# Collaborative palletizing arm with vacuum gripper

**Who needs it and why**
- Mid-sized food and consumer-goods packers, who buy one or two at a time through cell integrators.
- Staff now open blanks and stack cartons by hand. The work is heavy and hard to fill.

**What it does**
- Stands on the floor beside people. Takes a flat blank from a stack, tips it up and opens it, folds the flaps, and stacks the filled carton on a pallet.

**Targets**
- Payload 12 kg at the tool flange, gripper included, at 1300 mm reach.
- Filled cartons up to 5.5 kg, tops from 350 × 250 mm.
- Carton tops 0.3 to 1.4 m above the floor, at 950 mm from the arm's turning axis.
- Half a turn with full load in 2 s.
- Placing within ±1 mm.
- Pushes flaps and cartons with 140 N.
- When power fails at rest, the hand sinks no more than 40 mm and the load stays held.
- Finds blanks that lie up to 20 mm out of place.

**Limits**
- Arm alone, without gripper or anything it stands on: 40 kg at most, for two people to lift.
- Floor space 400 × 400 mm.
- IP54; indoors, 5 to 40 °C, cardboard dust.
- About 300 W in typical work.

**Must fit**
- Tool flange ISO 9409-1-50-4-M6, as integrators own other tools.
- Existing control cabinet: 48 V DC, EtherCAT, two-channel stop.
- Plant air, 6 bar.
- ISO 10218-1 and ISO/TS 15066.

**Service**
- A plant technician changes a joint's electronics without taking the arm apart.

**Volume and cost**
- 1,000 a year.
- Works cost of €15,000 or less for everything but the cabinet.

## Design

## What 12 kg at 1300 mm asks

The payload alone puts 12 × 9.81 × 1.30 = 153 N·m on the shoulder. The links' own weight brings this to an estimated 278 to 282 N·m. Every kilogram far out is therefore paid for at the shoulder, and this decides most of the arm.

## Main choices

| Choice | Taken | Weighed against | Why it loses |
|---|---|---|---|
| Axes | six | four, hand always level | cannot tip a blank up |
| Joint sizes | three | one size throughout | a large gear and motor set weighs 4.9 kg, a small one 0.8; three large ones 1.2 m out add 146 N·m at the shoulder |
| Brake | pins and ratchet | spring-pressed friction disc | needs 140 N of spring, which a magnet must lift |
| Contact sensing | motor current | torque sensor in every joint | six more bought parts against the cost aim |
| Column | 150 mm square, 5 mm wall | 100 mm, 4 mm wall | tilts the hand 0.63 mm instead of 0.15 |

## Where the shoulder stands

The cups hang 328 mm below the second wrist axis. For a carton top at 1.4 m that axis is at 1.73 m. An arm bolted to the floor has its shoulder at 0.17 m and links of 1194 mm, so it cannot get there. A 900 mm pedestal puts the shoulder at 1065 mm. The reach at 1.4 m is then √(1194² − 663²) + 106 = 1099 mm, and at 0.3 m it is 1217 mm.

## Torque, joint by joint

| Joint | Asked, N·m | Joint rated / peak, N·m | Speed, °/s | Motor, W | Clutch slips from, N·m |
|---|---|---|---|---|---|
| Base | swing only | 281 / 459 | 120 | 800 | 473 |
| Shoulder | 278–282 | 281 / 459 | 120 | 800 | 473 |
| Elbow | 120–124 | 135 / 217 | 180, held to 120 | 570 | 237 |
| Wrists, three | 22 | 36 / 54 | 180 | 150 | 62 |

The asked torques are estimates. The motors follow from rated torque and speed: 281 × 2.09 / 0.75 = 783 W for the large joint. Strain wave gears of 100:1 or 120:1 need one flat stage and leave the middle open for wires. Their circular spline is the output here, so the motor turns 101 or 121 times for one turn of the joint. Each gear's crossed roller bearing carries the next link; its catalogue moment rating has still to be confirmed.

The tubes are lightly stressed. The upper one, 108 mm across with a 4 mm wall, sees 282,000 / 32,770 = 8.6 MPa when it holds the full load still; the forearm, 77 mm with 3.5 mm, sees 8.7 MPa. Sand-cast A356-T6 bears about 60 MPa in fatigue.

## Holding the load without power

A four-toothed ratchet sits on each motor shaft. Springs lift two catch pins into its path, and a 4 N solenoid presses them down through a lever against 3.1 N. It then holds on 2 W, or 12 W for six joints. The shaft turns at most 90° before a tooth meets a pin. That is 90/121 = 0.74° at the shoulder, or 17 mm at the hand; elbow and wrist bring it to 27 mm.

A hard catch would shock the gear, so the pins' plate is guided by a friction disc that can slip. In the large joint it slips from 2 × 0.3 × 235 N × 27.7 mm × 121 = 473 N·m, above both the load and the gear's 459 N·m peak. At a friction of 0.45 it slips at 710, below the 892 that the gear bears for a moment.

## The hand

Twelve 35 mm cups hang on two drilled bars. One bar slides out 30 mm, so that the cups suit blank and carton. At 0.4 bar of vacuum a cup with a 30 mm mouth holds 28 N, so twelve hold 340 N against a 54 N carton. Each bar has its own ejector.

A leaning 4 mm plate does the pushing. With 140 N at its top edge, the section through its upper pair of screws sees 18,500 / 333 = 56 MPa. Doubled at the holes, that swings between 0 and 112; 5052-H32 yields at about 190 and bears ±115 in fatigue. A camera beside the tool flange finds displaced blanks.

## Wires inside, air outside

Power, bus and camera coax run from board to board through the hollow joints, in 18 mm tubes and in 10 mm ones at the wrists. A 10 A fuse at the elbow allows thinner wire beyond it. The gripper's 6 mm air hose and 4.4 mm cable side by side need 10.4 mm, so they go outside. They are held on every link from the upper arm on, so that each loop beyond it follows one joint. The loop from the floor follows base and shoulder together.

## What each family is made of

| Pieces | Material | Process | What it asks of the shape |
|---|---|---|---|
| Joint housings, elbow bend, arm tubes, base | aluminium A356 | sand cast, machined | outer walls of 3.3 mm or more; both tubes are wider inside than at their mouths, so they need sand cores |
| Flanges, bearing plates, end body | aluminium 6061-T6 | turned, drilled | round forms |
| Motor shafts, brake pins | 42CrMo4 | turned; pins hardened and ground | steps that fall away from a collar or head |
| Ratchets, friction discs, sliding plates | spring steel | cut from sheet or strip | flat |
| Brake levers, preload plates | steel DC01 | laser cut, bent | bends as tight as the sheet is thick |
| Caps | PC-ABS | injection moulded | 2.2 mm wall, 1.5° draft |
| Cap rings; wipers | silicone; NBR | moulded | lips that seal |
| Cup bars | aluminium 6061-T6 | milled from plate | straight galleries, plugged |
| Push plate | aluminium 5052 | laser cut, bent | 5 mm inside radius |
| Pedestal, below its turned aluminium top plate | steel S235 | sawn, laser cut, welded | flat plates and one tube |

At 1,000 arms a year, sand patterns cost far less than dies for eight different castings. The caps repeat 6,000 times in three sizes, which pays for moulds. Gears, motors, bearings, solenoids, encoder rings, camera, scanner, air slides, valves and cups are bought.

## Building and service

Each joint is built aside as a module. The arm then grows upward from the pedestal, and one leg of wiring is plugged in at each step under the open caps. Radial screws and a key pin hold each module to the next link. Four screws free a cap, and the boards lie directly beneath.

## Check against the brief

- **12 kg at 1300 mm:** to be tested. The shoulder has no reserve: up to 282 N·m against 281 rated. That rating is for the mean load, so the controller keeps a cycle's mean below it. Long holds there need lighter links or a larger gear and motor.
- **5.5 kg carton:** met on an estimated gripper of 5.4 kg, which leaves 6.6 kg.
- **350 × 250 mm tops:** met; the cups cover 275 × 203 mm when open.
- **Heights and reach:** met, 1099 mm at the worst height.
- **Half turn in 2 s:** to be tested; 1.5 s at full speed plus about 0.2 s for the ramps.
- **±1 mm:** to be tested.
- **140 N push:** met at the plate's top edge, for short pushes: it adds 140 × 0.086 = 12 N·m at the first wrist joint, and up to 90 at the elbow. Load and push peak in different poses, so together they ask about 160 of the elbow's 217 and 340 of the shoulder's 459. Missed at the plate's foot with a full hand: 140 × 0.278 = 39 N·m on top of 22 is more than the wrist's peak of 54. With a full hand the controller therefore lets only the plate's upper half push: 140 × 0.182 = 25 N·m.
- **Sinking:** to be tested. After a free fall the clutch would slip while it stops the arm, and the shoulder alone would give 17 × 473 / (473 − 282) = 42 mm, gear losses left out. So a relay on each drive board, which closes without current, shorts the motor windings, and the joints creep onto their pins. With the hand level that leaves at most 27 mm at the tool's axis. The hand tilts by 0.74 + 0.74 + 0.89 = 2.4°, which adds 8 mm at the outermost cup, 193 mm out, and the second wrist joint adds 2: 37 mm of the 40. The ejectors' valves stay open without current, and so blow until the plant's air is shut off. Whether the clutch then holds without slipping, and whether the cups keep the carton although the air slides' valves fall back too, is to be tested.
- **Displaced blanks:** to be tested.
- **Arm mass:** met, 33 kg.
- **Floor space:** met by the pedestal, 360 × 360 mm; missed by the air conduit, whose loop from the floor reaches about 0.8 m from the axis. It must climb the column in clips; how far the base can then turn has to be tried.
- **IP54, cardboard dust and 5 to 40 °C:** to be tested. The model has no filters before the ejectors yet.
- **300 W:** to be tested.
- **Flange:** met, with four M6 on a 50 mm circle, a 31.5 mm recess and a 6 mm dowel hole.
- **Cabinet and air:** met for 48 V, EtherCAT, two stop lines and 6 bar. The camera's coax, the valves' 24 V lines and the scanner need connections of their own. The buyer has still to say whether the cabinet has them, gives 1500 W for seconds and burns off braking energy.
- **Safety standards:** missed at full speed: at 2.09 × 1.3 = 2.7 m/s the 12 kg carry 44 J, and ISO/TS 15066 allows a chest 1.6 J. A safety-rated floor scanner, not in the model yet, must therefore come with the arm, and the integrator mounts it where the cell's layout leaves it a free view. When someone comes near, a safety-rated speed limit in the controller must slow the hand to below √(2 × 1.6 / 12) = 0.52 m/s, as the arm's own mass counts too. A half turn at full reach then takes 8 s or more. The rest is to be tested. Either stop line alone removes the torque.
- **Service:** met for the drive board. After a change of encoder board, the reading gap and the joint's zero must be set again; whether a plant technician manages that on the standing arm has to be tried.
- **1,000 a year:** the processes are chosen for it.
- **€15,000:** not costed; parts and work have to be priced before release. Shared joint sizes, sand castings and current sensing serve it; the scanner and the relays count towards it.

Still open:
- If a solenoid fails at speed, the pins strike a turning ratchet. Above an estimated 125°/s at the elbow this can bend the brake's rims, and the brake must then be renewed. The controller therefore holds the elbow to 120°/s, only 4% less, until strike tests show which speed is harmless; if that is too slow, the rims must be made stronger. Base and shoulder have the same rims and turn at up to 120°/s, so they need these tests and, if it comes to that, a limit too.
- There are no hard stops. The controller watches the limits and forbids a few folded wrist poses where parts would touch. Both must be safety-rated functions, as a hand can be caught there.

## Not yet fit to swing beside people

The model that follows still lacks the floor scanner, the filters before the ejectors and the conduit's clips on the column. Where the clips sit, and how long the loop above them must be, has to be worked out. This holds up the release. So do the tests of sinking and of brake strikes, and the proof that the controller's limits on hand speed, joints and wrist poses reach their safety rating.

design.py (build123d, millimetres) builds the pieces and their assembly, and ends with product, the parts list, where each made piece names the folder of its shop programs. Its other words: bodies: what moves as one, the first standing still; joins: how the copies of a body hold; joints: a tree, each at 0 in the pose drawn; stops: copies that meet at the end of a range; couples: gears, screws, belts and cables; followers: pushed along until they touch; springs: their two ends; order: each copy with the way it comes from, and how far; show: about six seconds of the product at work; stands: false if it is held, hung or bolted down; mounted: what a wall, door or bench holds; yearly: how many are made in a year; spec: the ratings, loads, sizes and flows of such a product; drives: what moves each axis; tools: tool points with their payload; harnesses: wires and cables with their ends, holds and runs, cut to length; tolerances: datums, sizes and fits that matter, by piece. Part 1 of 4:

FILE: design.py
"""Six-axis collaborative arm, 12 kg at 1300 mm, on a pedestal, with a vacuum gripper for cartons."""

import math
from collections import defaultdict
from dataclasses import dataclass
from functools import cache

from build123d import *


# ---------------------------------------------------------------- axes and pose

SHOULDER_H, UPPER_L, FORE_L, WRIST_STEP, TOOL_STEP = 165.2, 636.1, 557.9, 106, 113.15
UPPER_OFFSET, FORE_OFFSET = 180, 129.7
SHOULDER_ANGLE, ELBOW_ANGLE, WRIST_1_ANGLE, WRIST_2_ANGLE, TOOL_ANGLE = -3.5, 125, -24, 0, 156
PEDESTAL_ANGLE = -21

PLAY, PRESS, PIN_PRESS, BOND, LEAD_IN = 0.05, 0.03, 0.02, 0.1, 0.4
PILOT = 0.02  # least play of the fine-turned seats that centre the gear's mesh, H7/g6
CLEARANCE_HOLE = {2: 2.4, 3: 3.4, 4: 4.5, 5: 5.5, 6: 6.6, 10: 11}
PITCH = {2: 0.4, 3: 0.5, 4: 0.7, 5: 0.8, 6: 1, 10: 1.5}
CAP_HEAD = {2: 3.8, 3: 5.5, 4: 7, 5: 8.5, 6: 10, 10: 16}
KEY = {2: 1.5, 3: 2.5, 4: 3, 5: 4, 6: 5, 10: 8}
HEAD_SINK_M10, DOWEL_HOLE_L = (18, 11), 6.5
DOWEL_FLOAT = 1  # a dowel that only clocks sits in a radial slot, longer by so much
SUNK_HEAD = 2.24  # ISO 10642: head across, in thread diameters


# ---------------------------------------------------------------- joint modules

def o_ring_groove(bore, cord):
    """Radius of the cord's middle, and width and depth of its groove."""
    return (bore + cord) / 2, cord + 0.5, round(0.77 * cord, 2)


@dataclass(frozen=True)
class Port:
    """The mouth of a link: a spigot enters its bore with its key pin in a slot, and a band covers the radial screws."""
    d: float
    bore: float
    depth: float
    screw: int
    count: int

    seat_r = property(lambda p: p.d / 2 - BAND_SEAT)
    thread_l = property(lambda p: 2 * p.screw - 0.5)
    angles = property(lambda p: [BAND_SCREW_ANGLE + (k + 0.5) * 360 / p.count for k in range(p.count)])


BAND_SEAT, BAND_T, BAND_GAP, BAND_SCREW_ANGLE, RUBBER_BAND_T, HEAD_SINK = 0.6, 0.5, 0.6, 90, 1.5, 0.3
KEY_D, KEY_L, KEY_PROUD, KEY_ANGLE = 4, 8, 3.4, 270  # the key pin clocks each link, and is the joint's zero
SHOULDER_PORT = Port(149, 138, 10, 4, 16)
ROOT_PORT = Port(130, 119, 10, 4, 12)
ELBOW_PORT = Port(117, 107, 10, 4, 10)
FORE_PORT = Port(85, 76, 8, 3, 12)
WRIST_PORT = Port(86, 77, 8, 3, 8)


@dataclass(frozen=True)
class Rear:
    """Shaft, brake and board sizes, which the large and the medium module share"""
    name: str
    journal: float
    rotor_seat: float
    tail: float
    shaft_bore: float
    tube_d: float
    tube_bore: float
    pin_r: float
    pivot_y: float
    column_r: float
    board_r: float
    board_flat: float
    tongue_x: float
    track_r: float  # master track of the two code rings
    pressure_t: float  # middle grade of the clutch's pressure ring
    link_y: float  # the camera link's two sockets on the drive board
    sockets: tuple  # J1 to J6 of the drive board: power by tube and by neck, bus by tube and by neck, motor, brake
    clamp_angles: tuple = ()  # pairs of screws that hold the preload plate down close to the clutch spring

    bearing_d = property(lambda r: r.journal + 12)
    seat_ring = property(lambda r: (r.bearing_d, SEAT_CORD))
    cam_seat = property(lambda r: r.journal + 2)
    flat = property(lambda r: round(0.46 * r.tail, 1))
    root_r = property(lambda r: r.pin_r - CATCH_D / 2 - ROOT_CLEAR)
    ring_seat = property(lambda r: r.tube_d - 1)
    guide_r = property(lambda r: r.ring_seat / 2 + 2)
    disc_r = property(lambda r: r.pin_r + 7)
    rim_r = property(lambda r: r.disc_r - RIM_W)
    spring_room = property(lambda r: -DISC_TOP - LINING_T - r.pressure_t)
    clamp_r = property(lambda r: r.disc_r + 5.5)
    clamps = property(lambda r: [polar(side * r.clamp_r, a) for a in r.clamp_angles for side in (1, -1)])
    bridge_y = property(lambda r: -r.pin_r - 6.5)
    fork_x = property(lambda r: r.pin_r + 6)
    solenoid_x = property(lambda r: -r.pin_r - 14.5)
    columns = property(lambda r: four(r.column_r, COLUMN_ANGLE))
    encoder_sockets = property(lambda r: ((0, 5 - r.board_r), (0, 14.5 - r.board_r)))  # on the encoder and the drive board


HEAVY = Rear("Heavy", 35, 34, 32, 25, 23, 18, 23, -24, 47, 52, 33, 35, 26, 0.75, -21, ((-23, 18), (27, 19), (-20, -21), (17, -24), (0, 25), (-37, 17)), (27, 90, 153))
LIGHT = Rear("Light", 20, 19.6, 18.5, 15, 14, 10, 15, -16.5, 34.5, 38.5, 24.5, 26, 15.25, 1, -15.5, ((-8, 17), (13, 17), (-14, -15), (14, -17), (17, 0), (-26, 15)))


@dataclass(frozen=True)
class Module:
    """One size of joint. z runs from the output seam to the cap, and the neck points along x."""
    name: str
    port: Port
    rear: Rear
    drum: tuple  # across, at the seam and at the cap's top
    axis_z: float  # seam to the neck's axis
    neck_l: float  # axis to the neck's mouth
    edge: tuple  # the slanted rim, away from the neck and at the neck
    ring: tuple  # width of the cap ring, likewise
    top: float
    face_d: float
    shoulder: float
    cap_screws: tuple  # radius, angle from the neck
    post_l: float
    cavity_d: float
    gear_d: float  # catalogue sizes of the hat-type strain wave gear, from here to hat_w
    gear_circle: float
    spline_d: float
    spline_circle: float
    cup_d: float
    spline_w: float
    roller_w: float
    hat_w: float
    plate_w: float
    o_ring: tuple  # bore and cord
    face_ring: tuple  # likewise, of the O-ring under the circular spline
    screw: int
    screws: int
    gear_screw_l: float
    output_screw_l: float
    stator_d: float  # frameless motor, from here to turns_w
    rotor_d: float
    stack_w: float
    turns_w: float
    lead_hole: float
    window: tuple  # cable way from the neck to the boards: width, from z, to z
    clutch: tuple  # disc spring: thickness, squeeze, N as fitted

    roller_z = property(lambda m: SEAM + m.spline_w)
    hat_z = property(lambda m: m.roller_z + m.roller_w)
    plate_z = property(lambda m: m.hat_z + m.hat_w)
    seat_z = property(lambda m: m.plate_z + m.plate_w)
    bearing_z = property(lambda m: m.seat_z - 2 - BEARING_W)
    sleeve_z = property(lambda m: m.bearing_z + BEARING_W)
    stack_z = property(lambda m: m.seat_z + 1 + m.turns_w)
    web_z = property(lambda m: m.stack_z + m.stack_w + m.turns_w + 1)
    floor_z = property(lambda m: m.web_z + WEB + BRAKE_RECESS)
    race_r = property(lambda m: (m.gear_circle + m.spline_circle) / 4)
    groove = property(lambda m: o_ring_groove(*m.o_ring))
    face_groove = property(lambda m: o_ring_groove(*m.face_ring))
    lead_x = property(lambda m: m.stator_d / 2 - 1.2 - m.lead_hole / 2)
    gear_thread_l = property(lambda m: m.roller_z + 1 + m.gear_screw_l - m.seat_z + 1.5)
    output_head_z = property(lambda m: m.screw + 0.2 - m.port.depth)

    def drum_r(self, z):
        return (self.drum[0] + (self.drum[1] - self.drum[0]) * z / self.top) / 2

    def cap_r(self, z):
        return self.cavity_d / 2 + CAP_WALL - (z - self.edge[0] - self.ring[0]) * math.tan(math.radians(DRAFT))

    def rim(self, rings=0, lift=0):
        """The slanted plane of the housing's rim; with rings = 1, that of the cap's."""
        far, near = (e + rings * w for e, w in zip(self.edge, self.ring))
        return Plane((0, 0, (far + near) / 2 + lift), x_dir=(self.drum[1], 0, near - far), z_dir=(far - near, 0, self.drum[1]))


COLUMN_ANGLE = 54
LARGE = Module(
    "Large", SHOULDER_PORT, HEAVY, drum=(150, 155), axis_z=88, neck_l=92, edge=(120, 166), ring=(13, 5), top=185, face_d=114, shoulder=10,
    cap_screws=(63, 34), post_l=65, cavity_d=145, gear_d=142, gear_circle=132, spline_d=110, spline_circle=100, cup_d=81, spline_w=14,
    roller_w=26, hat_w=3.5, plate_w=6.5, o_ring=(120, 1.5), face_ring=(86, 1.5), screw=5, screws=12, gear_screw_l=45, output_screw_l=30,
    stator_d=110, rotor_d=64, stack_w=32, turns_w=7, lead_hole=8, window=(60, 72, 136), clutch=(0.55, 0.75, 235))
MEDIUM = Module(
    "Medium", ELBOW_PORT, HEAVY, drum=(118, 123), axis_z=68, neck_l=74, edge=(80, 131), ring=(11, 5), top=151, face_d=90, shoulder=8,
    cap_screws=(HEAVY.column_r, COLUMN_ANGLE), post_l=35, cavity_d=114, gear_d=110, gear_circle=102, spline_d=85, spline_circle=77, cup_d=63, spline_w=10,
    roller_w=22, hat_w=3, plate_w=5, o_ring=(92, 1.5), face_ring=(66, 1.5), screw=4, screws=12, gear_screw_l=35, output_screw_l=25,
    stator_d=90, rotor_d=52, stack_w=17, turns_w=6.5, lead_hole=8, window=(54, 57, 106), clutch=(0.45, 0.5, 118))
SMALL = Module(
    "Small", WRIST_PORT, LIGHT, drum=(88, 91), axis_z=51, neck_l=55, edge=(54, 97), ring=(10, 4.5), top=114, face_d=68, shoulder=6,
    cap_screws=(LIGHT.column_r, COLUMN_ANGLE), post_l=20, cavity_d=83, gear_d=80, gear_circle=74, spline_d=60, spline_circle=54, cup_d=43, spline_w=6.5,
    roller_w=17, hat_w=2.5, plate_w=4, o_ring=(66, 1), face_ring=(46, 1), screw=3, screws=8, gear_screw_l=30, output_screw_l=20,
    stator_d=60, rotor_d=39, stack_w=13, turns_w=3.5, lead_hole=4.5, window=(40, 46, 79), clutch=(0.35, 0.4, 52))

SEAM, WEB, STATOR_WALL, CAP_WALL, DRAFT = 3, 2, 3.5, 2.2, 1.5
WELL_D, WELL_FLOOR, RING_LIP = 6.2, 2, 2
BEARING_W, RELIEF, TUBE_HUB = 7, 1.2, 1.5
END_GAP = 0.3  # before the front bearing, so that the gear's tolerances don't load the pair
SEAT_CORD, SEAT_RING_Z = 1, SEAM - BEARING_W / 2  # the O-ring round the front bearing
SLEEVE_WALL, ROTOR_CHAMFER = 1.5, 0.8  # the rotor's chamfer clears the shaft's step, so that it seats on its sleeve
HUB_RELIEF = 22, 13  # across and deep, in a wrist's neck: the hub of the next flange stands clear of the cast wall
RING_FREE = 1.17  # height of the cap ring as moulded, in heights as fitted
WIPER_FOOT, WIPER_LIP, WIPER_BEND = (1, 1.2), 0.85, 0.3

# Brake and boards; heights count from the housing's floor, with the brake released
BRAKE_RECESS, BRAKE_T, DISC_T, SLIDER_T, LEVER_T, BRAKE_TRAVEL = 5, 1.5, 2.2, 2.5, 1, 2
LINING_T, NOTCH_D, RECESS_PLAY, SPRING_BITE = 0.6, 4, 0.3, 0.2
RIM_W, PIN_LUG_W, PIN_LUG_FILLET, GUIDE_ANGLE, GUIDE_INSET = 4.5, 8, 1, 30, 0.5
TOOTH_W, TOOTH_FILLET, ROOT_CLEAR = 5, 2, 0.7
DISC_TOP = LINING_T + DISC_T - BRAKE_RECESS
SLIDER_Z, RATCHET_Z, PIVOT_Z, LEVER_TOP, EAR_W, EAR_GAP = 2, 8, 6.5, 11, 6, 0.3
GUIDE_D, GUIDE_HEAD, CATCH_D, PIN_SPIGOT, PIVOT_D, PIVOT_L = 4.8, (5.8, 0.8), 5, 4, 2, 4
SPRING_D, SPRING_WIRE, SPRING_FREE, SPRING_COILS = 5.5, 0.35, 8.3, 6
CATCH_CLEAR, GUIDE_PLAY, SOLENOID_SETTING = 0.5, 0.3, 1.2
PIVOT_BORE, LEVER_WEB, WEB_HOLE = PIVOT_D + 0.07, (46, 18), 7
SPRING_L = SLIDER_Z - DISC_TOP
SOLENOID, SOLENOID_Z, SOLENOID_SCREWS, SOLENOID_OHMS = (11, 12, 26), 15, [(-4, 19), (4, 29)], 72
PLUNGER_HEAD = 4, 1.2  # across and high
BOARD_T, LOW_SPACER, HIGH_SPACER, STUD_L, FLOOR_THREAD = 1.6, 14, 7, 5, 6.5
ENCODER_BOARD_Z = BRAKE_T + LOW_SPACER
DRIVE_BOARD_Z = ENCODER_BOARD_Z + BOARD_T + HIGH_SPACER
BOARD_TOP = DRIVE_BOARD_Z + BOARD_T
CODE_DISC_T, CODE_HUB, CODE_RING_ANGLE, SET_SCREW_D, SET_SCREW_L = 1, 3, 205, 2, 3
READER_H, READER_GAP, SHIM_T = 0.9, 0.4, 0.8
MOTOR_RING_Z, CODE_RING_Z = ENCODER_BOARD_Z - READER_H - READER_GAP, ENCODER_BOARD_Z + BOARD_T + READER_H + READER_GAP  # the faces with the tracks
CODE_RING_W = MOTOR_RING_Z - RATCHET_Z - BRAKE_T - SHIM_T
TUBE_FLOAT = 1.2  # so far may the inner tube stand high before it meets code ring or wire guide
LINK_PITCH, LINK_EXITS = 5, (140, 30)  # between two coax sockets; the ways that the leads leave them, by tube and by neck
GUIDE_FLANGE, GUIDE_FLAT, GUIDE_H, GUIDE_TIE, TIE_HOLE, TIE_PITCH = (1.5, 1), 0.7, 7, 3.5, 3, 6
HEAT_BLOCK, HEAT_Y, HEAT_SCREWS, HEAT_SINK_DEPTH, GAP_PAD_T = (36, 10, 23), 45, (-12, 12), 3.5, 1.4
TONGUE_Y, TIE_Z, LUG_W = 9, 23, 6.4
TIE_LOOP = 4.5  # thinner bundles are taped up to this under their ties
NECK_LOOP_R, HAND_COIL_R = 11, 21  # of the coax behind each wrist joint, where it takes the twist by bending
SHAFT_END = RATCHET_Z + 6


# ---------------------------------------------------------------- links

@dataclass(frozen=True)
class Tube:
    """A cast arm tube that flares to a spigot at each end; x points the way that the caps of its joints do."""
    d: float
    wall: float
    start: float
    end: float
    flare: float
    ports: tuple

    mouths = property(lambda t: (Pos(0, 0, t.start), Pos(0, 0, t.end) * FLIP))


BEND_L, BEND_WALL = 70, 5.5
SPIGOT_ROOT, SPIGOT_RUN_OUT = 4, 20  # the spigot's thick wall goes so far into the tube, and has thinned out here
BEND_Y = MEDIUM.axis_z - FORE_OFFSET
UPPER_TUBE = Tube(108, 4, LARGE.neck_l, UPPER_L - MEDIUM.neck_l, 78, (ROOT_PORT, ELBOW_PORT))
FORE_TUBE = Tube(77, 3.5, BEND_L, FORE_L - SMALL.neck_l, 110, (FORE_PORT, WRIST_PORT))

BASE_H, BASE_D, BASE_RIM, BASE_BORE = SHOULDER_H - LARGE.axis_z, 192, 4, 134
BASE_CIRCLE, BASE_FOOT, SCALLOP_W = 170, 14, 20
BASE_DOWEL_R, INLET_Z, INLET_Y, INLET_D, INLET_L, INLET_FACE = 80, 30, 83, 20, 14, 30
COVER_D, COVER_T, COVER_Z, COVER_CIRCLE, COVER_THREAD, BASE_TIE_Y, TIE_MOUNT, TIE_STUD = 149, 3, 7, 142, 6, 32, (9, 9, 5), 3

PEDESTAL_H, ADAPTER_D, ADAPTER_T, COLUMN_W, COLUMN_R = 900, 210, 22, 150, 10
COLUMN_WALL, PLATE_T, HEAD_CIRCLE, FOOT_W, FOOT_CHAMFER, ANCHOR_STEP, JACK_CIRCLE, GUSSET = 5, 12, 100, 360, 1, 300, 340, (90, 160, 8)
COLUMN_L = PEDESTAL_H - ADAPTER_T - 2 * PLATE_T

# End module; z counts from the seam of the last joint
END_L, END_ROOM_D, END_FLOOR_Z = 47, 74, -40.5
END_KEY_TURN = 270  # so that the gripper's conduit winds up under the wrist, clear of its housings
CAMERA_PLATE_T, LIGHT_RING_T, LIGHT_RING_GAP, LIGHT_RING_D = 3, 3.7, 0.3, 82
LIGHT_CIRCLE, LIGHT_HOLE = 68, 4
TOOL_Z = SMALL.axis_z - TOOL_STEP
TOOL_D, TOOL_CIRCLE, TOOL_RECESS, TOOL_DOWEL = 63, 50, 31.5, 6  # ISO 9409-1-50-4-M6
TOOL_HUB_D, TOOL_SCREW_CIRCLE, TOOL_BOARD_R, TOOL_BOARD_CIRCLE, TOOL_SPACER = 59, 46, 36, 52, 6
TOOL_THREAD, HUB_THREAD, HUB_DOWEL, TOOL_SOCKET_R = 8, 7.5, (0, -22), 19
BUTTON_ANGLES, SOCKET_ANGLES, BUTTON_Z, PANEL_R = (-40, 5, 50), (-88, -125), -24, 41.5
CAMERA_ANGLE = 180  # behind the gripper, its only free side; the lens looks past the sliding bar while that is run in
TOOL_TIES = {"power": (-1, 9, 90), "bus": (-7, 9, 90), "camera": (-9, -2, 180)}  # bridges in the tool board: place, and the way of the wires
CAMERA_Y, POD_W, POD_H, POD_WALL, POD_SCREWS, POD_HOLE_Z = 76, 64, 38, 2, [(x, y) for x in (-20, 20) for y in (56, 80)], -25

POD_HOLE_D, BUSH = 8, (8.3, 5.5, 8.5)
POD_PILOT, POD_PILOT_L, CAMERA_W, SOCKET_L, PLUG_ARM = 2.3, 8, 29, 8, 14

# Gripper; z counts from the tool flange
NECK_D, NECK_T, POST_D, POST_L, POST_CIRCLE, POST_THREAD = 100, 10, 18, 77, 80, 14
NECK_SPIGOT, NECK_DOWEL = 5.5, 3.5  # how far each stands out: the spigot enters first
NECK_PLAY = 0.12  # of the spigot, so that it cannot fight the dowel
DECK_T, DECK_X, DECK_W, WING_X, WING_SPAN, DECK_HOLE_D, GRIP_W = 8, (-50, 170), 120, (-14, 44), 190, 44, 210
DECK_TOP = -NECK_T - POST_L
DECK_Z = DECK_TOP - DECK_T
BAR_Z, BAR_H, BAR_R, GALLERY_Z, GALLERY_D, CROSS_GALLERY_D = -195, 30, 6, -180, 11.8, 10
BAR_TOP = BAR_Z + BAR_H
FIXED_BAR, SLIDING_BAR = (66, 194, (114, 174)), (-56, 65.7, (-36, 24))  # from x, to x, x of the two rows of cups; run in, their side rails meet
RAIL_W, RIB_W, SIDE_RAIL_W, WINDOW_R = 17, 18, 10, 6
CUP_YS, CUP_D, CUP_H = (-84, 0, 84), 35, 20
PIPE_D, PIPE_PITCH, PIPE_DRILL, PIPE_THREAD = 9.728, 0.907, 8.8, 8  # G1/8
PLUG_D, PLUG_PITCH, PLUG_HEAD = 13.157, 1.337, 21  # G1/4
FEED_YS, FEED_ANGLES, FITTING_H, FITTING_L = (-24, 24), (-145, 20), 12, 16
SLIDE, SLIDE_X, SLIDE_Y, SLIDE_GAP, SLIDE_STROKE, SLIDE_SCREWS = (108, 36, 17), 10, 87, 4, 30, (-6, 24)
SLIDE_PORTS, SENSOR_GROOVE, SLIDE_SIDE_HOLES = {"out": (44, 8), "home": (-34, 22)}, 2, (-44, 40)  # along the slide, and outward turn of the throttle there
END_PLATE_T, STOPPER_D, STOPPER_L, GUIDE_RAIL = 7, 9, 8, (60, 12, 20)
RISER, RISER_X, RISER_SCREWS, HEAD_SINK_M5 = (45, 20, DECK_Z - 2 * SLIDE[2] - SLIDE_GAP - BAR_TOP), -6, (-12, 12), (10, 6)
RISER_SPARES, SPARE_D = [(-4, 20), (4, 20)], 4.5  # holes for sensor brackets
THROTTLE_D, THROTTLE_H, THROTTLE_REACH, COLLAR_L = 10, 14, 15, 6
BEAM_X, BEAM_T, BEAM_Z, BEAM_END_H, BEAM_THREAD, BEAM_ARCH, BEAM_SCREWS = 134, 12, -152, 21, 11, (44, 20), (-50, 50)  # the arch: half its span, and the depth left over it
CHEEK_T, CHEEK_FOOT, CHEEK_H, CHEEK_THREAD, CHEEK_SCREWS, CHEEK_BOLTS = 10, 13, 35, 14, (78, 188), (-136.5, -146.5)
CHEEK_HUMP, CHEEK_RELIEF = (-25, -13, 32, 41), ((-1, 0), (18, 22), 7.5)  # from the middle of the beam
FENCE_X, FENCE_LEAN, FENCE_T, FENCE_W, FENCE_H, FENCE_GAP = 172, 8, 4, 138, 194, 1
FENCE_LIP, FENCE_LIP_ANGLE, FENCE_BEND_R = 10, 45, 5
FENCE_HOLES, FENCE_HOLE_D, FENCE_SPARES = [(0, 40), (0, 84)], 28, [(-52, 106), (52, 106)]  # across the plate and up it
FENCE_SLOTS, FENCE_SLOT_W = [((-30, 179), (-45, 155)), ((0, 179), (-35, 123)), ((30, 179), (-5, 123))], 14  # they end short of the bending die
FENCE_BLOCK, BLOCK_HOLE_Z, BLOCK_SCREW_X, BLOCK_THREAD, BLOCK_FOOT_THREAD, FOOT_Y, STAY_Y, WASHER = (22, 12, 24), 9, 17, 10.5, 12, 44, 52, (25, 6.4, 1.5)
MANIFOLD, MANIFOLD_X, MANIFOLD_SCREWS = (46, 36, 44), 135, [(16, -10), (16, 10)]
MANIFOLD_INLETS, INLET_WINDOW, AIR_ELBOW_DROP = [(-14, -7), (-14, 7)], (24, 30), 44  # air and cable come from below
VALVE, VALVE_COIL_L, VALVE_LEVELS, VALVE_PORTS = (40, 18, 15), 17, (16, 33), {"out": -9, "home": 7}
EJECTOR_D, EJECTOR_H, SILENCER_H, EJECTOR_AT, EJECTOR_PORTS = 16, 38, 14, (-10, -9), {"cups": 29, "sense": 15}
GLAND_AT, GLAND_D, GLAND_H, GLAND_THREAD, GLAND_HEXAGON, GLAND_NUT_T, GLAND_TAIL = (82, 0), 34, 24, 25, 32, 5, 14
SWITCH, SWITCH_R, SWITCH_AT, SWITCH_STAND, PLUG_TURN = (34, 30, 48), 10, (-4, -72), 40, 60

CONDUIT_D, STRAP_W, STRAP_T, HOLDER_STAND = 28, 18, 2.5, 29
SADDLE_H, EYE_W = 8, 12
UPPER_STRAPS, FORE_STRAPS = ((180, 15, -3), (372, 53, -45)), ((300, 73, -76), (360, 134, -27))  # along the arm, angle of the holder, swivel of its eye
HAND_CONDUIT_D, SPIRAL_D = 23, 12
MOUNT_XS, MOUNT_Y, MOUNT_Z, MOUNT_SPOT_D, MOUNT_THREAD, MOUNT_WASHER = (0, 16), -44, 52, 11, 8.5, (10, 5.3, 1)  # two M5 in the side of each wrist housing
CLIP_W, CLIP_T, CLIP_ARM, CLIP_TURNS = 12, 1.5, 14, (180, -102)
BRACKET_T, BRACKET_W, BRACKET_EDGE = 2, 36, 9
BRACKET_FOLD, BRACKET_TURN, BRACKET_ANGLE, BRACKET_LEG = (-20, 39), 155, 133, 29


# ---------------------------------------------------------------- modelling helpers

UP = (Align.CENTER, Align.CENTER, Align.MIN)
DOWN = (Align.CENTER, Align.CENTER, Align.MAX)
FLIP = Rot(180, 0, 0)


def polar(r, angle):
    return r * math.cos(math.radians(angle)), r * math.sin(math.radians(angle))


def circle_of(d, count, start=0):
    return [polar(d / 2, start + k * 360 / count) for k in range(count)]


def four(r, angle):
    return [polar(r, a) for a in (angle, 180 - angle, 180 + angle, -angle)]


def facing(origin, normal, x_dir=None):
    return Plane(origin, x_dir=x_dir, z_dir=normal).location


def radial(r, angle, z):
    """A place on a round wall, looking outward."""
    return facing((*polar(r, angle), z), (*polar(1, angle), 0), (0, 0, 1))


def outline(points, plane=Plane.XZ):
    """A closed sketch through corners (u, v); a third number chamfers that corner."""
    corners = []
    for k, (u, v, *size) in enumerate(points):
        here, beside = Vector(u, v), (points[k - 1], points[(k + 1) % len(points)])
        corners += [here + (Vector(*p[:2]) - here).normalized() * size[0] for p in beside] if size else [here]
    with BuildSketch(plane) as sketch:
        with BuildLine():
            Polyline(*corners, close=True)
        make_face()
    return sketch.sketch


def turned(*points, mode=Mode.ADD):
    """Revolves a half section (r, z) about z."""
    return revolve(outline(points), Axis.Z, mode=mode)


def holes(places, d, depth):
    """Holes that go in at places which look out of the metal."""
    with Locations(*places):
        Cylinder(d / 2, depth, align=DOWN, mode=Mode.SUBTRACT)


def dowel_slot(place, d, depth):
    """A slot along the x of a place that looks out of the metal."""
    with BuildSketch(Plane(place)) as slot:
        SlotCenterToCenter(DOWEL_FLOAT, d)
    extrude(slot.sketch, -depth, mode=Mode.SUBTRACT)


def countersunk(places, d, depth, sink=HEAD_SINK):
    holes(places, CLEARANCE_HOLE[d], depth)
    sink_r = d * SUNK_HEAD / 2 + sink
    with Locations(*places):
        Cone(1, sink_r, sink_r - 1, align=DOWN, mode=Mode.SUBTRACT)


def tap_drill_depth(d, depth):
    return depth + 2 * PITCH[d]


def tapped(places, d, depth):
    """Blind threads, with the tap drill going on past them."""
    holes(places, d, depth)
    holes(places, d - PITCH[d], tap_drill_depth(d, depth))


def on_top(points, z):
    return [Pos(x, y, z) for x, y in points]


def underneath(points, z):
    return [Pos(x, y, z) * FLIP for x, y in points]


def hex_socket(z, across, depth):
    with BuildSketch(Plane.XY.offset(z)) as key:
        RegularPolygon(across / 2, 6, major_radius=False)
    extrude(key.sketch, -depth, mode=Mode.SUBTRACT)


def hexagon(across, z, height):
    with BuildSketch(Plane.XY.offset(z)) as flats:
        RegularPolygon(across / 2, 6, major_radius=False)
    extrude(flats.sketch, height)


def sheet_bend(at, t, width, r=None):
    """A quarter bend of inside radius r, or else t: the sheet comes along +x on z = 0 of that place and turns up."""
    outer_r = t + (r or t)
    with BuildSketch(Plane(at * Plane.XZ.location)) as section:
        with Locations((0, outer_r)):
            Circle(outer_r)
            Circle(outer_r - t, mode=Mode.SUBTRACT)
        Rectangle(outer_r, outer_r, align=Align.MIN, mode=Mode.INTERSECT)
    extrude(section.sketch, width / 2, both=True)


def port_screws(port, r):
    return [radial(r, a, -port.depth / 2) for a in port.angles]


def band_screw(port, lift=0):
    return radial(port.seat_r + lift, BAND_SCREW_ANGLE, -port.depth / 2)


def key_seat(port):
    return radial(port.bore / 2, KEY_ANGLE, -port.depth / 2)


def key_slot_depth(port):
    return (port.depth + KEY_D) / 2 + 0.5


def add_band_seat(port, at):
    with Locations(at):
        Cylinder(port.seat_r, port.depth, align=DOWN)


def cut_port(port, at, bright_band=True, lift=0.1):
    """Bore with lead-in, slot for the key pin, countersunk radial holes, and the thread for the band's screw."""
    holes([at], port.bore, port.depth + 0.5)
    with Locations(at):
        Cone(port.bore / 2, port.bore / 2 + LEAD_IN, LEAD_IN, align=DOWN, mode=Mode.SUBTRACT)
    with Locations(at * Rot(0, 0, KEY_ANGLE) * Pos(port.bore / 2, 0)):
        Box(port.d - port.bore, KEY_D + PILOT, key_slot_depth(port), align=DOWN, mode=Mode.SUBTRACT)
    countersunk([at * place for place in port_screws(port, port.seat_r + lift)], port.screw, 5.9 + lift, HEAD_SINK + lift)
    if bright_band:
        holes([at * band_screw(port, 0.5)], 3, 6.5)


@cache
def make_ring(d, bore, width):
    with BuildPart() as ring:
        Cylinder(d / 2, width, align=UP)
        Cylinder(bore / 2, width, align=UP, mode=Mode.SUBTRACT)
    return ring.part


# ---------------------------------------------------------------- housings, caps and bands

def neck_mouth(m):
    return facing((m.neck_l, 0, m.axis_z), (1, 0, 0), (0, 0, 1))


def neck_blend(m, neck):
    """Closed curves that lead from the round neck to a saddle on the drum, tangent to both."""
    r = neck.d / 2
    reach, wrap = m.port.d / 2 + 2.5, math.radians(88)
    ribs = []
    for k in range(48):
        up, side = polar(1, k * 7.5)
        z, turn = m.axis_z + reach * up, wrap * side
        mouth = Vector(m.neck_l - neck.depth, r * side, m.axis_z + r * up)
        crease = Vector(math.sqrt(m.drum_r(mouth.Z) ** 2 - mouth.Y ** 2), mouth.Y, mouth.Z)
        foot = Vector(m.drum_r(z) * math.cos(turn), m.drum_r(z) * math.sin(turn), z)
        onward = Vector(-math.sin(turn) * side, math.cos(turn) * side, up)
        ribs.append((mouth, mouth + (crease - mouth) * 0.6, foot - onward * (foot - crease).length * 0.6, foot))
    return [Wire([Edge.make_spline([a * (1 - t) ** 3 + b * 3 * t * (1 - t) ** 2 + c * 3 * t * t * (1 - t) + d * t ** 3 for a, b, c, d in ribs],
                                   periodic=True, parameters=list(range(49)))]) for t in (k / 6 for k in range(7))]


@cache
def housing_skin(m, neck):
    """Drum and neck as one solid, before the rim is cut."""
    blend = Shell.make_loft(neck_blend(m, neck)).face()
    mouth, saddle = (Wire([e]) for e in blend.edges().filter_by(lambda e: e.is_closed).sort_by(SortBy.LENGTH))
    drum = Solid.make_cone(m.drum_r(SEAM), m.drum_r(m.top), m.top - SEAM, Plane((0, 0, SEAM), x_dir=(-1, 0, 0)))
    wall = drum.faces().filter_by(GeomType.CONE)[0].make_holes([saddle])
    return Solid(Shell([wall, blend, Face(mouth), *drum.faces().filter_by(GeomType.PLANE)])).fix()


@cache
def neck_room(m, neck):
    """The cored room in the neck, and its window past the stator to the boards"""
    width, low, high = m.window
    with BuildPart() as chamber:
        with Locations(neck_mouth(m)):
            Cylinder(neck.bore / 2 - 2, m.neck_l, align=DOWN)
        Cylinder(m.drum[1] / 2 - 0.5, m.top, align=UP, rotation=(0, 0, 180), mode=Mode.SUBTRACT)
        with BuildSketch(Plane.YZ):
            with Locations((0, (low + high) / 2)):
                RectangleRounded(width, high - low, 8)
        extrude(amount=m.neck_l)
        Cylinder(m.stator_d / 2 + STATOR_WALL, m.top, align=UP, rotation=(0, 0, 180), mode=Mode.SUBTRACT)
    return chamber.part


def heat_screws(rear):
    return [(x, HEAT_Y) for x in HEAT_SCREWS if rear is HEAVY]


def floor_threads(m):
    return sorted({*m.rear.columns, *m.rear.clamps, *four(*m.cap_screws), *heat_screws(m.rear)})


def lining_tabs(rear):
    return circle_of(2 * rear.disc_r, 2, 90)


def gear_screws(m):
    return circle_of(m.gear_circle, m.screws, 180 / m.screws)


def wrist_mounts(lift=0):
    return [facing((x, MOUNT_Y - lift, MOUNT_Z), (0, -1, 0), (-1, 0, 0)) for x in MOUNT_XS]


@cache
def make_housing(m, neck):
    gear_r, stator_r, disc_r, stack_end = m.gear_d / 2, m.stator_d / 2, m.rear.disc_r, m.stack_z + m.stack_w
    with BuildPart() as housing:
        add(housing_skin(m, neck))
        split(bisect_by=m.rim(), keep=Keep.BOTTOM)
        add_band_seat(neck, neck_mouth(m))
        # Gear seat, stator seat, web, brake recess and board room
        turned((0, SEAM), (gear_r + LEAD_IN, SEAM), (gear_r, SEAM + LEAD_IN), (gear_r, m.seat_z), (stator_r, m.seat_z), (stator_r, stack_end),
               (stator_r - 1, stack_end), (stator_r - 1, m.web_z), (disc_r - 5, m.web_z), (disc_r - 5, m.web_z + WEB), (disc_r, m.web_z + WEB),
               (disc_r, m.floor_z), (m.cavity_d / 2, m.floor_z), (m.cavity_d / 2, m.top), (0, m.top), mode=Mode.SUBTRACT)
        add(neck_room(m, neck), mode=Mode.SUBTRACT)
        cut_port(neck, neck_mouth(m), bright_band=neck in (SHOULDER_PORT, WRIST_PORT))
        tapped(underneath(gear_screws(m), m.seat_z), m.screw, m.gear_thread_l)
        tapped(on_top(floor_threads(m), m.floor_z), 3, FLOOR_THREAD)
        holes([Pos(m.lead_x, 0, m.floor_z)], m.lead_hole, m.floor_z - m.web_z)
        holes(on_top(lining_tabs(m.rear), m.floor_z), NOTCH_D, m.floor_z - m.web_z)
        if m is SMALL:
            holes([neck_mouth(m)], *HUB_RELIEF)
            holes(wrist_mounts(2), MOUNT_SPOT_D, 2)
            tapped(wrist_mounts(), 5, MOUNT_THREAD)
    return housing.part


def post_top(m):
    """Where the cap rests: on posts from the floor, or on posts above the boards."""
    return m.floor_z + m.post_l + (BOARD_TOP if m.cap_screws[0] == m.rear.column_r else 0)


@cache
def cap_form(m, wall=0):
    """The cap's outside with its screw wells, or with a wall its inside, carried on below the rim."""
    low, knee, top = m.edge[0] - 10, m.top - m.shoulder - wall * 0.6, m.top - wall
    with BuildPart() as form:
        with BuildSketch(Plane.XZ) as section:
            Polygon((0, low), (m.cap_r(low) - wall, low), (m.cap_r(knee) - wall, knee), (m.face_d / 2 + 1 - wall * 0.3, top - 1.2),
                    (m.face_d / 2 - wall * 0.3, top), (0, top), align=None)
            fillet(section.vertices().group_by(Axis.Y)[1], 5 - wall)
            if wall:
                fillet([v for v in section.vertices() if v.X > 1 and v.Y > top - 1.3], wall)
        revolve(axis=Axis.Z)
        well_r = WELL_D / 2 + wall * 0.65
        with Locations(*on_top(four(*m.cap_screws), post_top(m) + (0 if wall else WELL_FLOOR))):
            Cone(well_r, well_r + 0.4, 15, align=UP, mode=Mode.SUBTRACT)
    return form.part


@cache
def make_cap(m):
    with BuildPart() as cap:
        add(cap_form(m))
        split(bisect_by=m.rim(1))
        add(cap_form(m, CAP_WALL), mode=Mode.SUBTRACT)
        holes(on_top(four(*m.cap_screws), post_top(m) + WELL_FLOOR), CLEARANCE_HOLE[3], WELL_FLOOR)
    return cap.part


def slanted_circle(plane, r_far, r_near):
    """The oval in which a slanted plane cuts a slightly tapered drum."""
    stretch = 1 / plane.x_dir.X
    with BuildSketch(plane) as oval:
        with Locations(((r_near - r_far) / 2 * stretch, 0)):
            Ellipse((r_far + r_near) / 2 * stretch, (r_far + r_near) / 2)
    return oval.sketch


def cap_ring_bore(m):
    return round(m.cap_r(m.top - m.shoulder) - CAP_WALL - 1.2, 1)


@cache
def make_cap_ring(m):
    """The light grey gasket between rim and cap; a lip enters each of them, and the cap's edge squeezes the bead."""
    with BuildPart() as bead:
        Cone(m.cap_r(0) - 0.3, m.cap_r(m.top) - 0.3, m.top, align=UP)
        split(bisect_by=m.rim(0.5))
        split(bisect_by=m.rim(RING_FREE), keep=Keep.BOTTOM)
    with BuildPart() as lower_lip:
        with Locations((0, 0, m.floor_z)):
            Cylinder(m.cavity_d / 2, m.top, align=UP)
        split(bisect_by=m.rim(0, -RING_LIP))
        split(bisect_by=m.rim(0.5), keep=Keep.BOTTOM)
    with BuildPart() as ring:
        Cone(m.cap_r(0) - CAP_WALL, m.cap_r(m.top) - CAP_WALL, m.top, align=UP)
        split(bisect_by=m.rim(0.5))
        split(bisect_by=m.rim(RING_FREE, RING_LIP / 2), keep=Keep.BOTTOM)
        loft([slanted_circle(m.rim(0), *(m.drum_r(z) for z in m.edge)),
              slanted_circle(m.rim(1), *(m.cap_r(z + w) + 0.3 for z, w in zip(m.edge, m.ring)))], ruled=True)
        add([lower_lip.part, bead.part])
        Cylinder(cap_ring_bore(m), m.top, align=UP, mode=Mode.SUBTRACT)
    return ring.part


@cache
def make_bright_band(port):
    """A split band; one screw holds both its ends down."""
    with BuildPart() as band:
        Cylinder(port.seat_r + BAND_T, port.depth, align=DOWN)
        Cylinder(port.seat_r, port.depth, align=DOWN, mode=Mode.SUBTRACT)
        with Locations(band_screw(port)):
            Box(port.depth, BAND_GAP, 4, mode=Mode.SUBTRACT)
            Cylinder(CLEARANCE_HOLE[3] / 2, 4, mode=Mode.SUBTRACT)
    return band.part


def make_rubber_band(port):
    return make_ring(2 * (port.seat_r + RUBBER_BAND_T), 2 * port.seat_r, port.depth)


def wiper_section(m):
    """Corners of the foot and of the slanted lip, from the bore outward."""
    bore_r, r, (foot_w, foot_h), top = m.gear_d / 2 + 1 + BOND / 2, (m.drum[0] - 1) / 2, WIPER_FOOT, SEAM + WIPER_BEND
    across, up = polar(WIPER_LIP, 36)
    return [(bore_r, 0), (bore_r + foot_w, 0), (bore_r + foot_w, foot_h - up), (r, top - up), (r - across, top), (bore_r + foot_w - across, foot_h), (bore_r, foot_h)]


@cache
def make_wiper(m):
    """Bonded to the output flange; its thin greased lip bends against the housing's face."""
    with BuildPart() as wiper:
        turned(*wiper_section(m))
    return wiper.part


# ---------------------------------------------------------------- gear and motor

@cache
def output_flange_blank(m):
    rear, port, c = m.rear, m.port, LEAD_IN
    tube_r, seat_r, spigot_r, pilot_r = rear.tube_d / 2 - 0.25, rear.bearing_d / 2, (port.bore - PLAY) / 2, m.spline_d / 2
    hub_z, seat_z = -port.depth - TUBE_HUB, SEAM - BEARING_W
    with BuildPart() as flange:
        turned((tube_r, hub_z), (tube_r + 2.5, hub_z, c), (tube_r + 2.5, -port.depth), (spigot_r, -port.depth, c), (spigot_r, 0), (m.gear_d / 2 + 1, 0),
               (m.gear_d / 2 + 1, SEAM - 0.5, c), (m.gear_d / 2 - 0.5, SEAM - 0.5), (m.gear_d / 2 - 0.5, SEAM + 3, c), (pilot_r, SEAM + 3, c), (pilot_r, SEAM),
               (seat_r, SEAM, c), (seat_r, seat_z - END_GAP), (seat_r - 2, seat_z - END_GAP), (seat_r - 2, seat_z - 1), (tube_r, seat_z - 1))
    return flange.part


@cache
def make_output_flange(m):
    """Two O-rings close the gear's grease room here: one under the circular spline, inside its screws, and one round the front bearing."""
    port, (face_r, face_w, face_depth), (_, seat_w, seat_depth) = m.port, m.face_groove, o_ring_groove(*m.rear.seat_ring)
    with BuildPart() as flange:
        add(output_flange_blank(m))
        with Locations((0, 0, SEAM - face_depth)):
            add(make_ring(2 * face_r + face_w, 2 * face_r - face_w, face_depth), mode=Mode.SUBTRACT)
        with Locations((0, 0, SEAT_RING_Z)):
            Cylinder(m.rear.bearing_d / 2 + seat_depth, seat_w, mode=Mode.SUBTRACT)
        screws = underneath(circle_of(m.spline_circle, m.screws), -port.depth)
        holes(screws, CLEARANCE_HOLE[m.screw], port.depth + SEAM)
        holes(screws, CAP_HEAD[m.screw] + 0.5, port.depth + m.output_head_z)
        tapped(port_screws(port, port.bore / 2), port.screw, port.thread_l)
        holes([key_seat(port)], KEY_D - PIN_PRESS, KEY_L - KEY_PROUD)
    return flange.part


def plate_hub_r(m):
    return m.rear.bearing_d / 2 + 3.5


@cache
def bearing_plate_blank(m):
    rim_r, seat_r, hub_r = (m.gear_d - PILOT) / 2, m.rear.bearing_d / 2, plate_hub_r(m)
    with BuildPart() as plate:
        turned((seat_r, m.bearing_z, LEAD_IN), (hub_r, m.bearing_z, LEAD_IN), (hub_r, m.plate_z), (rim_r, m.plate_z), (rim_r, m.seat_z, LEAD_IN),
               (seat_r - 2, m.seat_z), (seat_r - 2, m.bearing_z + BEARING_W), (seat_r, m.bearing_z + BEARING_W))
    return plate.part


@cache
def make_bearing_plate(m):
    """Carries the shaft's rear bearing. It bears and seals on the flexspline's thick rim, and stands clear of the diaphragm."""
    groove_r, groove_w, groove_depth = m.groove
    with BuildPart() as plate:
        add(bearing_plate_blank(m))
        holes(on_top(gear_screws(m), m.seat_z), CLEARANCE_HOLE[m.screw], m.plate_w)
        with Locations((0, 0, m.plate_z)):
            add(make_ring(2 * m.race_r, 2 * plate_hub_r(m), RELIEF), mode=Mode.SUBTRACT)
            add(make_ring(2 * groove_r + groove_w, 2 * groove_r - groove_w, groove_depth), mode=Mode.SUBTRACT)
    return plate.part


@cache
def make_o_ring(bore, cord):
    with BuildPart() as ring:
        Torus((bore + cord) / 2, cord / 2)
    return ring.part


@cache
def make_motor_shaft(m):
    rear, c = m.rear, 0.3
    journal_r, cam_r, collar_r, bore_r = rear.journal / 2 + 0.005, (rear.cam_seat + PRESS) / 2, rear.journal / 2 + 1.75, rear.shaft_bore / 2
    front, tail_z, end = SEAM - BEARING_W, m.floor_z + RATCHET_Z, m.floor_z + SHAFT_END
    rotor_r, tail_r = (rear.rotor_seat - PLAY) / 2, (rear.tail - PLAY) / 2
    with BuildPart() as shaft:
        turned((bore_r, front), (journal_r, front, c), (journal_r, SEAM), (cam_r, SEAM, c), (cam_r, m.roller_z), (collar_r, m.roller_z), (collar_r, m.bearing_z),
               (journal_r, m.bearing_z), (journal_r, m.stack_z), (rotor_r, m.stack_z), (rotor_r, tail_z), (tail_r, tail_z), (tail_r, end, c), (bore_r, end))
        with Locations((rear.flat + 2, 0, tail_z)):
            Box(4, rear.tail, end - tail_z, align=UP, mode=Mode.SUBTRACT)
    return shaft.part


@cache
def make_inner_tube(m):
    """Guards the wires, and brings the output's angle back to the boards; the code ring can be slid along its rear seat."""
    r, bore_r, seat_r, ring_r = m.rear.tube_d / 2, m.rear.tube_bore / 2, (m.rear.tube_d - 0.5 - PLAY) / 2, (m.rear.ring_seat - PILOT) / 2
    front, step, shoulder, end = -m.port.depth - TUBE_HUB, SEAM - BEARING_W - 1, m.floor_z + CODE_RING_Z - TUBE_FLOAT, m.floor_z + BOARD_TOP
    with BuildPart() as tube:
        turned((bore_r, front, 0.6), (seat_r, front, 0.3), (seat_r, step), (r, step + 0.3), (r, shoulder), (ring_r, shoulder), (ring_r, end, 0.3), (bore_r, end, 0.3))
    return tube.part


@cache
def make_flexspline(m):
    r, rim_r = m.cup_d / 2, (m.gear_d - PILOT) / 2
    with BuildPart() as hat:
        turned((r - 0.6, SEAM + 0.5), (r, SEAM + 0.5), (r, m.plate_z - 0.6), (m.race_r, m.plate_z - 0.6), (m.race_r, m.hat_z), (rim_r, m.hat_z),
               (rim_r, m.plate_z), (r - 0.6, m.plate_z, 0.4))
        holes(on_top(gear_screws(m), m.plate_z), CLEARANCE_HOLE[m.screw], m.hat_w)
    return hat.part


@cache
def make_circular_spline(m):
    r, rim_r = m.cup_d / 2 + PLAY, (m.spline_d - PILOT) / 2
    with BuildPart() as spline:
        turned((r, SEAM), (rim_r, SEAM, LEAD_IN), (rim_r, m.roller_z), (r, m.roller_z))
        holes(on_top(circle_of(m.spline_circle, m.screws), m.roller_z), CLEARANCE_HOLE[m.screw], m.spline_w)
    return spline.part


@cache
def make_wave_generator(m):
    r, bore_r = m.cup_d / 2 - 0.6 - PLAY, m.rear.cam_seat / 2
    with BuildPart() as cam:
        turned((bore_r, SEAM + 1), (r, SEAM + 1, 0.3), (r, m.roller_z, 0.3), (r - 1.5, m.roller_z), (r - 1.5, m.roller_z - 1), (r * 0.8, m.roller_z - 1),
               (r * 0.8, m.roller_z), (bore_r, m.roller_z, 0.3))
    return cam.part


def raceway(m, gap):
    """The line between the two rings of the crossed roller bearing, round the rollers."""
    r, middle, roller = m.race_r + gap, (m.roller_z + m.hat_z) / 2, m.screw * 0.8
    return [(r, middle - roller), (r + roller, middle), (r, middle + roller)]


@cache
def make_roller_outer_ring(m):
    r, rim_r = m.race_r + PLAY, (m.gear_d - PILOT) / 2
    with BuildPart() as ring:
        turned((r, m.roller_z + 1), *raceway(m, PLAY), (r, m.hat_z), (rim_r, m.hat_z), (rim_r, m.roller_z + 1))
        holes(on_top(gear_screws(m), m.hat_z), CLEARANCE_HOLE[m.screw], m.roller_w)
    return ring.part


@cache
def make_roller_inner_ring(m):
    bore_r = m.cup_d / 2 + 1
    with BuildPart() as ring:
        turned((m.race_r, m.roller_z), *raceway(m, 0), (m.race_r, m.hat_z - 1), (bore_r, m.hat_z - 1, 1), (bore_r, m.roller_z))
        holes(underneath(circle_of(m.spline_circle, m.screws), m.roller_z), m.screw, 2.5 * m.screw)
    return ring.part


def make_bearing_inner_ring(rear):
    return bearing_ring(rear.journal / 2, rear.journal / 2 + 1.9)


def make_bearing_outer_ring(rear):
    return bearing_ring(rear.bearing_d / 2, rear.journal / 2 + 1.95)


@cache
def bearing_ring(seat_r, race_r):
    """The line between the two rings runs round the balls."""
    with BuildPart() as ring:
        turned((seat_r, 0, 0.3), (race_r, 0), (race_r, 2), (race_r + 1.5, BEARING_W / 2), (race_r, BEARING_W - 2), (race_r, BEARING_W), (seat_r, BEARING_W, 0.3))
    return ring.part

@cache
def make_stator(m):
    r, bore_r, low, high = (m.stator_d - PLAY) / 2, m.rotor_d / 2 + 0.6, m.stack_z, m.stack_z + m.stack_w
    with BuildPart() as stator:
        turned((bore_r, low), (bore_r + 1, low), (bore_r + 1, low - m.turns_w, 1), (r - 1.5, low - m.turns_w, 1), (r - 1.5, low), (r, low),
               (r, high, 0.3), (r - 1.5, high), (r - 1.5, high + m.turns_w), (bore_r + 1, high + m.turns_w, 1), (bore_r + 1, high), (bore_r, high))
    return stator.part


@cache
def make_rotor(m):
    r, bore_r, high = m.rotor_d / 2, m.rear.rotor_seat / 2, m.stack_z + m.stack_w
    with BuildPart() as rotor:
        turned((bore_r, m.stack_z, ROTOR_CHAMFER), (r, m.stack_z), (r, high), (bore_r, high))
        with Locations((0, 0, m.stack_z)), PolarLocations(r, 10):
            Box(4, 1.5, m.stack_w, align=UP, mode=Mode.SUBTRACT)  # gaps between the magnets
    return rotor.part


@cache
def make_rotor_sleeve(m):
    """The rotor is bonded while it presses this onto the rear bearing's inner ring, which so takes the wave generator's thrust both ways."""
    r, bore_r, length = m.rear.journal / 2 + SLEEVE_WALL, (m.rear.journal + BOND) / 2, m.stack_z - m.sleeve_z
    with BuildPart() as sleeve:
        turned((bore_r, 0, LEAD_IN), (r, 0), (r, length), (bore_r, length, LEAD_IN))
    return sleeve.part


def ring_set_screw(seat_r):
    return radial(seat_r + SET_SCREW_L, 0, (CODE_DISC_T + CODE_RING_W) / 2)


def motor_set_screw(rear):
    return ring_set_screw(rear.flat)


def code_set_screw(rear):
    return ring_set_screw((rear.ring_seat - PILOT) / 2)


def code_ring(rear, bore, set_screw):
    """Master and nonius track lie on z = 0. Their poles are so fine that the field dies away within the board between the two rings."""
    bore_r, hub_r, r = bore / 2, bore / 2 + CODE_HUB, rear.track_r + 2
    with BuildPart() as ring:
        turned((bore_r, 0), (r, 0), (r, CODE_DISC_T), (hub_r, CODE_DISC_T), (hub_r, CODE_RING_W, 0.2), (bore_r, CODE_RING_W))
        holes([set_screw * Pos(0, 0, 2)], SET_SCREW_D, SET_SCREW_L + 2.5)
    return ring.part


@cache
def make_motor_encoder_ring(rear):
    """Its set screw bears on the shaft's flat, and it keeps shim and ratchet down."""
    return code_ring(rear, rear.tail, motor_set_screw(rear))


def make_ring_shim(rear):
    """Picked from sheets of 0.4 to 1.2 by the measured height of the spacers, for the motor ring's reading gap."""
    return make_ring(2 * rear.root_r, rear.tail + 4 * PLAY, SHIM_T)


@cache
def make_output_encoder_ring(rear):
    """Let down onto a feeler gauge on its reader and locked there, so that the lengths of gear and tube don't count."""
    return code_ring(rear, rear.ring_seat, code_set_screw(rear))


@cache
def wire_guide_blank(rear):
    (flange_w, flange_t), r, bearing_r, bore_r = GUIDE_FLANGE, rear.guide_r - PLAY, (rear.ring_seat + PLAY) / 2, rear.tube_bore / 2
    low, step, top = DRIVE_BOARD_Z - flange_t, BOARD_TOP + TUBE_FLOAT, BOARD_TOP + GUIDE_H
    with BuildPart() as guide:
        turned((bearing_r, low, 0.3), (r + flange_w, low), (r + flange_w, DRIVE_BOARD_Z), (r, DRIVE_BOARD_Z), (r, top, LEAD_IN), (bore_r, top, 1), (bore_r, step), (bearing_r, step))
    return guide.part


def guide_tie_holes(rear):
    return [facing((side * TIE_PITCH / 2, rear.guide_r, BOARD_TOP + GUIDE_TIE), (0, 1, 0)) for side in (-1, 1)]


@cache
def make_wire_guide(rear):
    """Stands in the drive board, keyed by a flat. It is the inner tube's rear bearing, covers its mouth, and has two bars to tie the wires to."""
    with BuildPart() as guide:
        add(wire_guide_blank(rear))
        with Locations((0, rear.guide_r - GUIDE_FLAT - PLAY, DRIVE_BOARD_Z)):
            Box(2 * rear.guide_r, 2, BOARD_T + GUIDE_H, align=(Align.CENTER, Align.MIN, Align.MIN), mode=Mode.SUBTRACT)
        holes(guide_tie_holes(rear), TIE_HOLE, 2 * rear.guide_r)
    return guide.part


# ---------------------------------------------------------------- pin brake and boards

def guide_pins(rear):
    return four(rear.pin_r - GUIDE_INSET, GUIDE_ANGLE)


def catch_pins(rear):
    """Two, opposite, so that the ratchet turns the clutch without shoving it aside."""
    return circle_of(2 * rear.pin_r, 2, 90)


def corners_on(part, r):
    """Upright edges at a radius, but for the seam of the round."""
    return [edge for edge in part.edges().filter_by(Axis.Z) if abs(math.hypot(edge.center().X, edge.center().Y) - r) < 0.01 < abs(edge.center().Y)]


def sprung_rim(rear, d, t, pins):
    """A slim rim with a lug for each pin. It is light, and it twists between the lugs when a tooth strikes, which spares the pins."""
    with BuildPart() as rim:
        with BuildSketch():
            Circle(d / 2)
            Circle(rear.rim_r, mode=Mode.SUBTRACT)
            for pin in pins:
                SlotCenterPoint(Vector(pin) * 1.5, pin, PIN_LUG_W)
            Circle(d / 2, mode=Mode.INTERSECT)
        extrude(amount=t)
        fillet(corners_on(rim, rear.rim_r), PIN_LUG_FILLET)
    return rim.part


@cache
def make_friction_disc(rear):
    """Ground on both faces, and fitted dry."""
    with BuildPart() as disc:
        add(sprung_rim(rear, 2 * rear.disc_r - RECESS_PLAY, DISC_T, guide_pins(rear)))
        holes(on_top(guide_pins(rear), DISC_T), PIN_SPIGOT, DISC_T)
    return disc.part


def make_lining(rear):
    """One is bonded to the housing's web and one to the pressure ring; the friction disc lies between them."""
    return make_ring(2 * rear.disc_r - RECESS_PLAY, 2 * rear.rim_r, LINING_T)


@cache
def make_pressure_ring(rear):
    """Tabs hold it still in the housing. It is ground in grades of 0.05, and picked by the measured depth of the stack to set the spring's squeeze."""
    with BuildPart() as ring:
        with BuildSketch():
            Circle(rear.disc_r - RECESS_PLAY / 2)
            SlotCenterToCenter(2 * rear.disc_r, NOTCH_D - 0.5, rotation=90)
            Circle(rear.rim_r, mode=Mode.SUBTRACT)
        extrude(amount=rear.pressure_t)
    return ring.part


@cache
def make_disc_spring(m):
    """It works on the flat top of its curve, where wear hardly alters its force."""
    t, bore_r, r, height = m.clutch[0], m.rear.pin_r + 3, m.rear.disc_r - 0.25, m.rear.spring_room + SPRING_BITE
    with BuildPart() as spring:
        turned((bore_r, 0), (r, height - t), (r, height), (bore_r, t))
    return spring.part


@cache
def make_preload_plate(rear):
    """A ring with lugs, two ears for the lever, a tall one for the solenoid, and two waisted tongues for cable ties."""
    t, ear_x, wall_x = BRAKE_T, rear.fork_x + EAR_GAP, -rear.solenoid_x + SOLENOID[0] / 2
    ears = [(0, ear_x, rear.pivot_y, EAR_W, PIVOT_Z + 3), (180, ear_x, -rear.pivot_y, EAR_W, PIVOT_Z + 3), (180, wall_x, 0, SOLENOID[1] + 2, SOLENOID_Z + 17)]
    ears += [(0, rear.tongue_x, y, 5, TIE_Z + 3) for y in (-TONGUE_Y, TONGUE_Y)]
    with BuildPart() as plate:
        with BuildSketch():
            Circle(rear.disc_r + 1)
            for angle in (COLUMN_ANGLE, -COLUMN_ANGLE):
                SlotCenterToCenter(2 * rear.column_r, LUG_W, rotation=angle)
            for angle in rear.clamp_angles:
                SlotCenterToCenter(2 * rear.clamp_r, LUG_W, rotation=angle)
        extrude(amount=t)
        for turn, x, y, width, height in ears:
            side = Rot(0, 0, turn) * Pos(0, y, 0)
            with Locations(side):
                Box(x - t, width, t, align=(Align.MIN, Align.CENTER, Align.MIN))
            sheet_bend(side * Pos(x - t, 0, 0), t, width)
            with Locations(side * Pos(x + t / 2, 0, 2 * t)):
                Box(t, width, height - 2 * t, align=UP)
        holes([Pos(0, 0, t)], 2 * rear.pin_r + 6, t)
        holes(on_top(rear.columns + rear.clamps, t), 3.2, t)
        holes([facing((ear_x + t, rear.pivot_y, PIVOT_Z), (1, 0, 0))], PIVOT_D - PIN_PRESS, 2 * (ear_x + t))
        with BuildSketch(Plane.YZ.offset(-wall_x)):  # the solenoid is slid in these slots until the catch pins are clear
            with Locations(*SOLENOID_SCREWS):
                SlotCenterToCenter(SOLENOID_SETTING, CLEARANCE_HOLE[2], rotation=90)
        extrude(amount=-t, mode=Mode.SUBTRACT)
        holes([facing((rear.tongue_x + t, y + side, TIE_Z), (1, 0, 0)) for y in (-TONGUE_Y, TONGUE_Y) for side in (-3.2, 3.2)], TIE_HOLE, t)
    return plate.part


def solenoid_screws(rear, lift):
    return [facing((rear.solenoid_x - SOLENOID[0] / 2 - lift, y, z), (-1, 0, 0)) for y, z in SOLENOID_SCREWS]


@cache
def make_sliding_plate(rear):
    """It hangs loosely on the guide pins, so that errors of pitch and lean can't bind it."""
    with BuildPart() as plate:
        add(sprung_rim(rear, 2 * rear.disc_r, SLIDER_T, guide_pins(rear) + catch_pins(rear)))
        holes(on_top(guide_pins(rear), SLIDER_T), GUIDE_D, SLIDER_T)
        holes(on_top(catch_pins(rear), SLIDER_T), PIN_SPIGOT, SLIDER_T)
    return plate.part


@cache
def make_ratchet(rear):
    """The teeth have radial flanks, which don't spread the catch pins."""
    slope, foot_r, tip_r = TOOTH_W / 2 / rear.root_r, rear.root_r - 1, rear.pin_r + 1
    with BuildPart() as ratchet:
        with BuildSketch():
            Circle(rear.root_r)
            with PolarLocations(0, 4, 45):
                Polygon((foot_r, -slope * foot_r), (tip_r, -slope * tip_r), (tip_r, slope * tip_r), (foot_r, slope * foot_r), align=None)
        extrude(amount=BRAKE_T)
        fillet(corners_on(ratchet, rear.root_r), TOOTH_FILLET)
        with BuildSketch():
            Circle(rear.tail / 2 + PLAY)
            with Locations((rear.flat + PLAY, 0)):
                Rectangle(4, rear.tail, align=(Align.MIN, Align.CENTER), mode=Mode.SUBTRACT)
        extrude(amount=BRAKE_T, mode=Mode.SUBTRACT)
    return ratchet.part
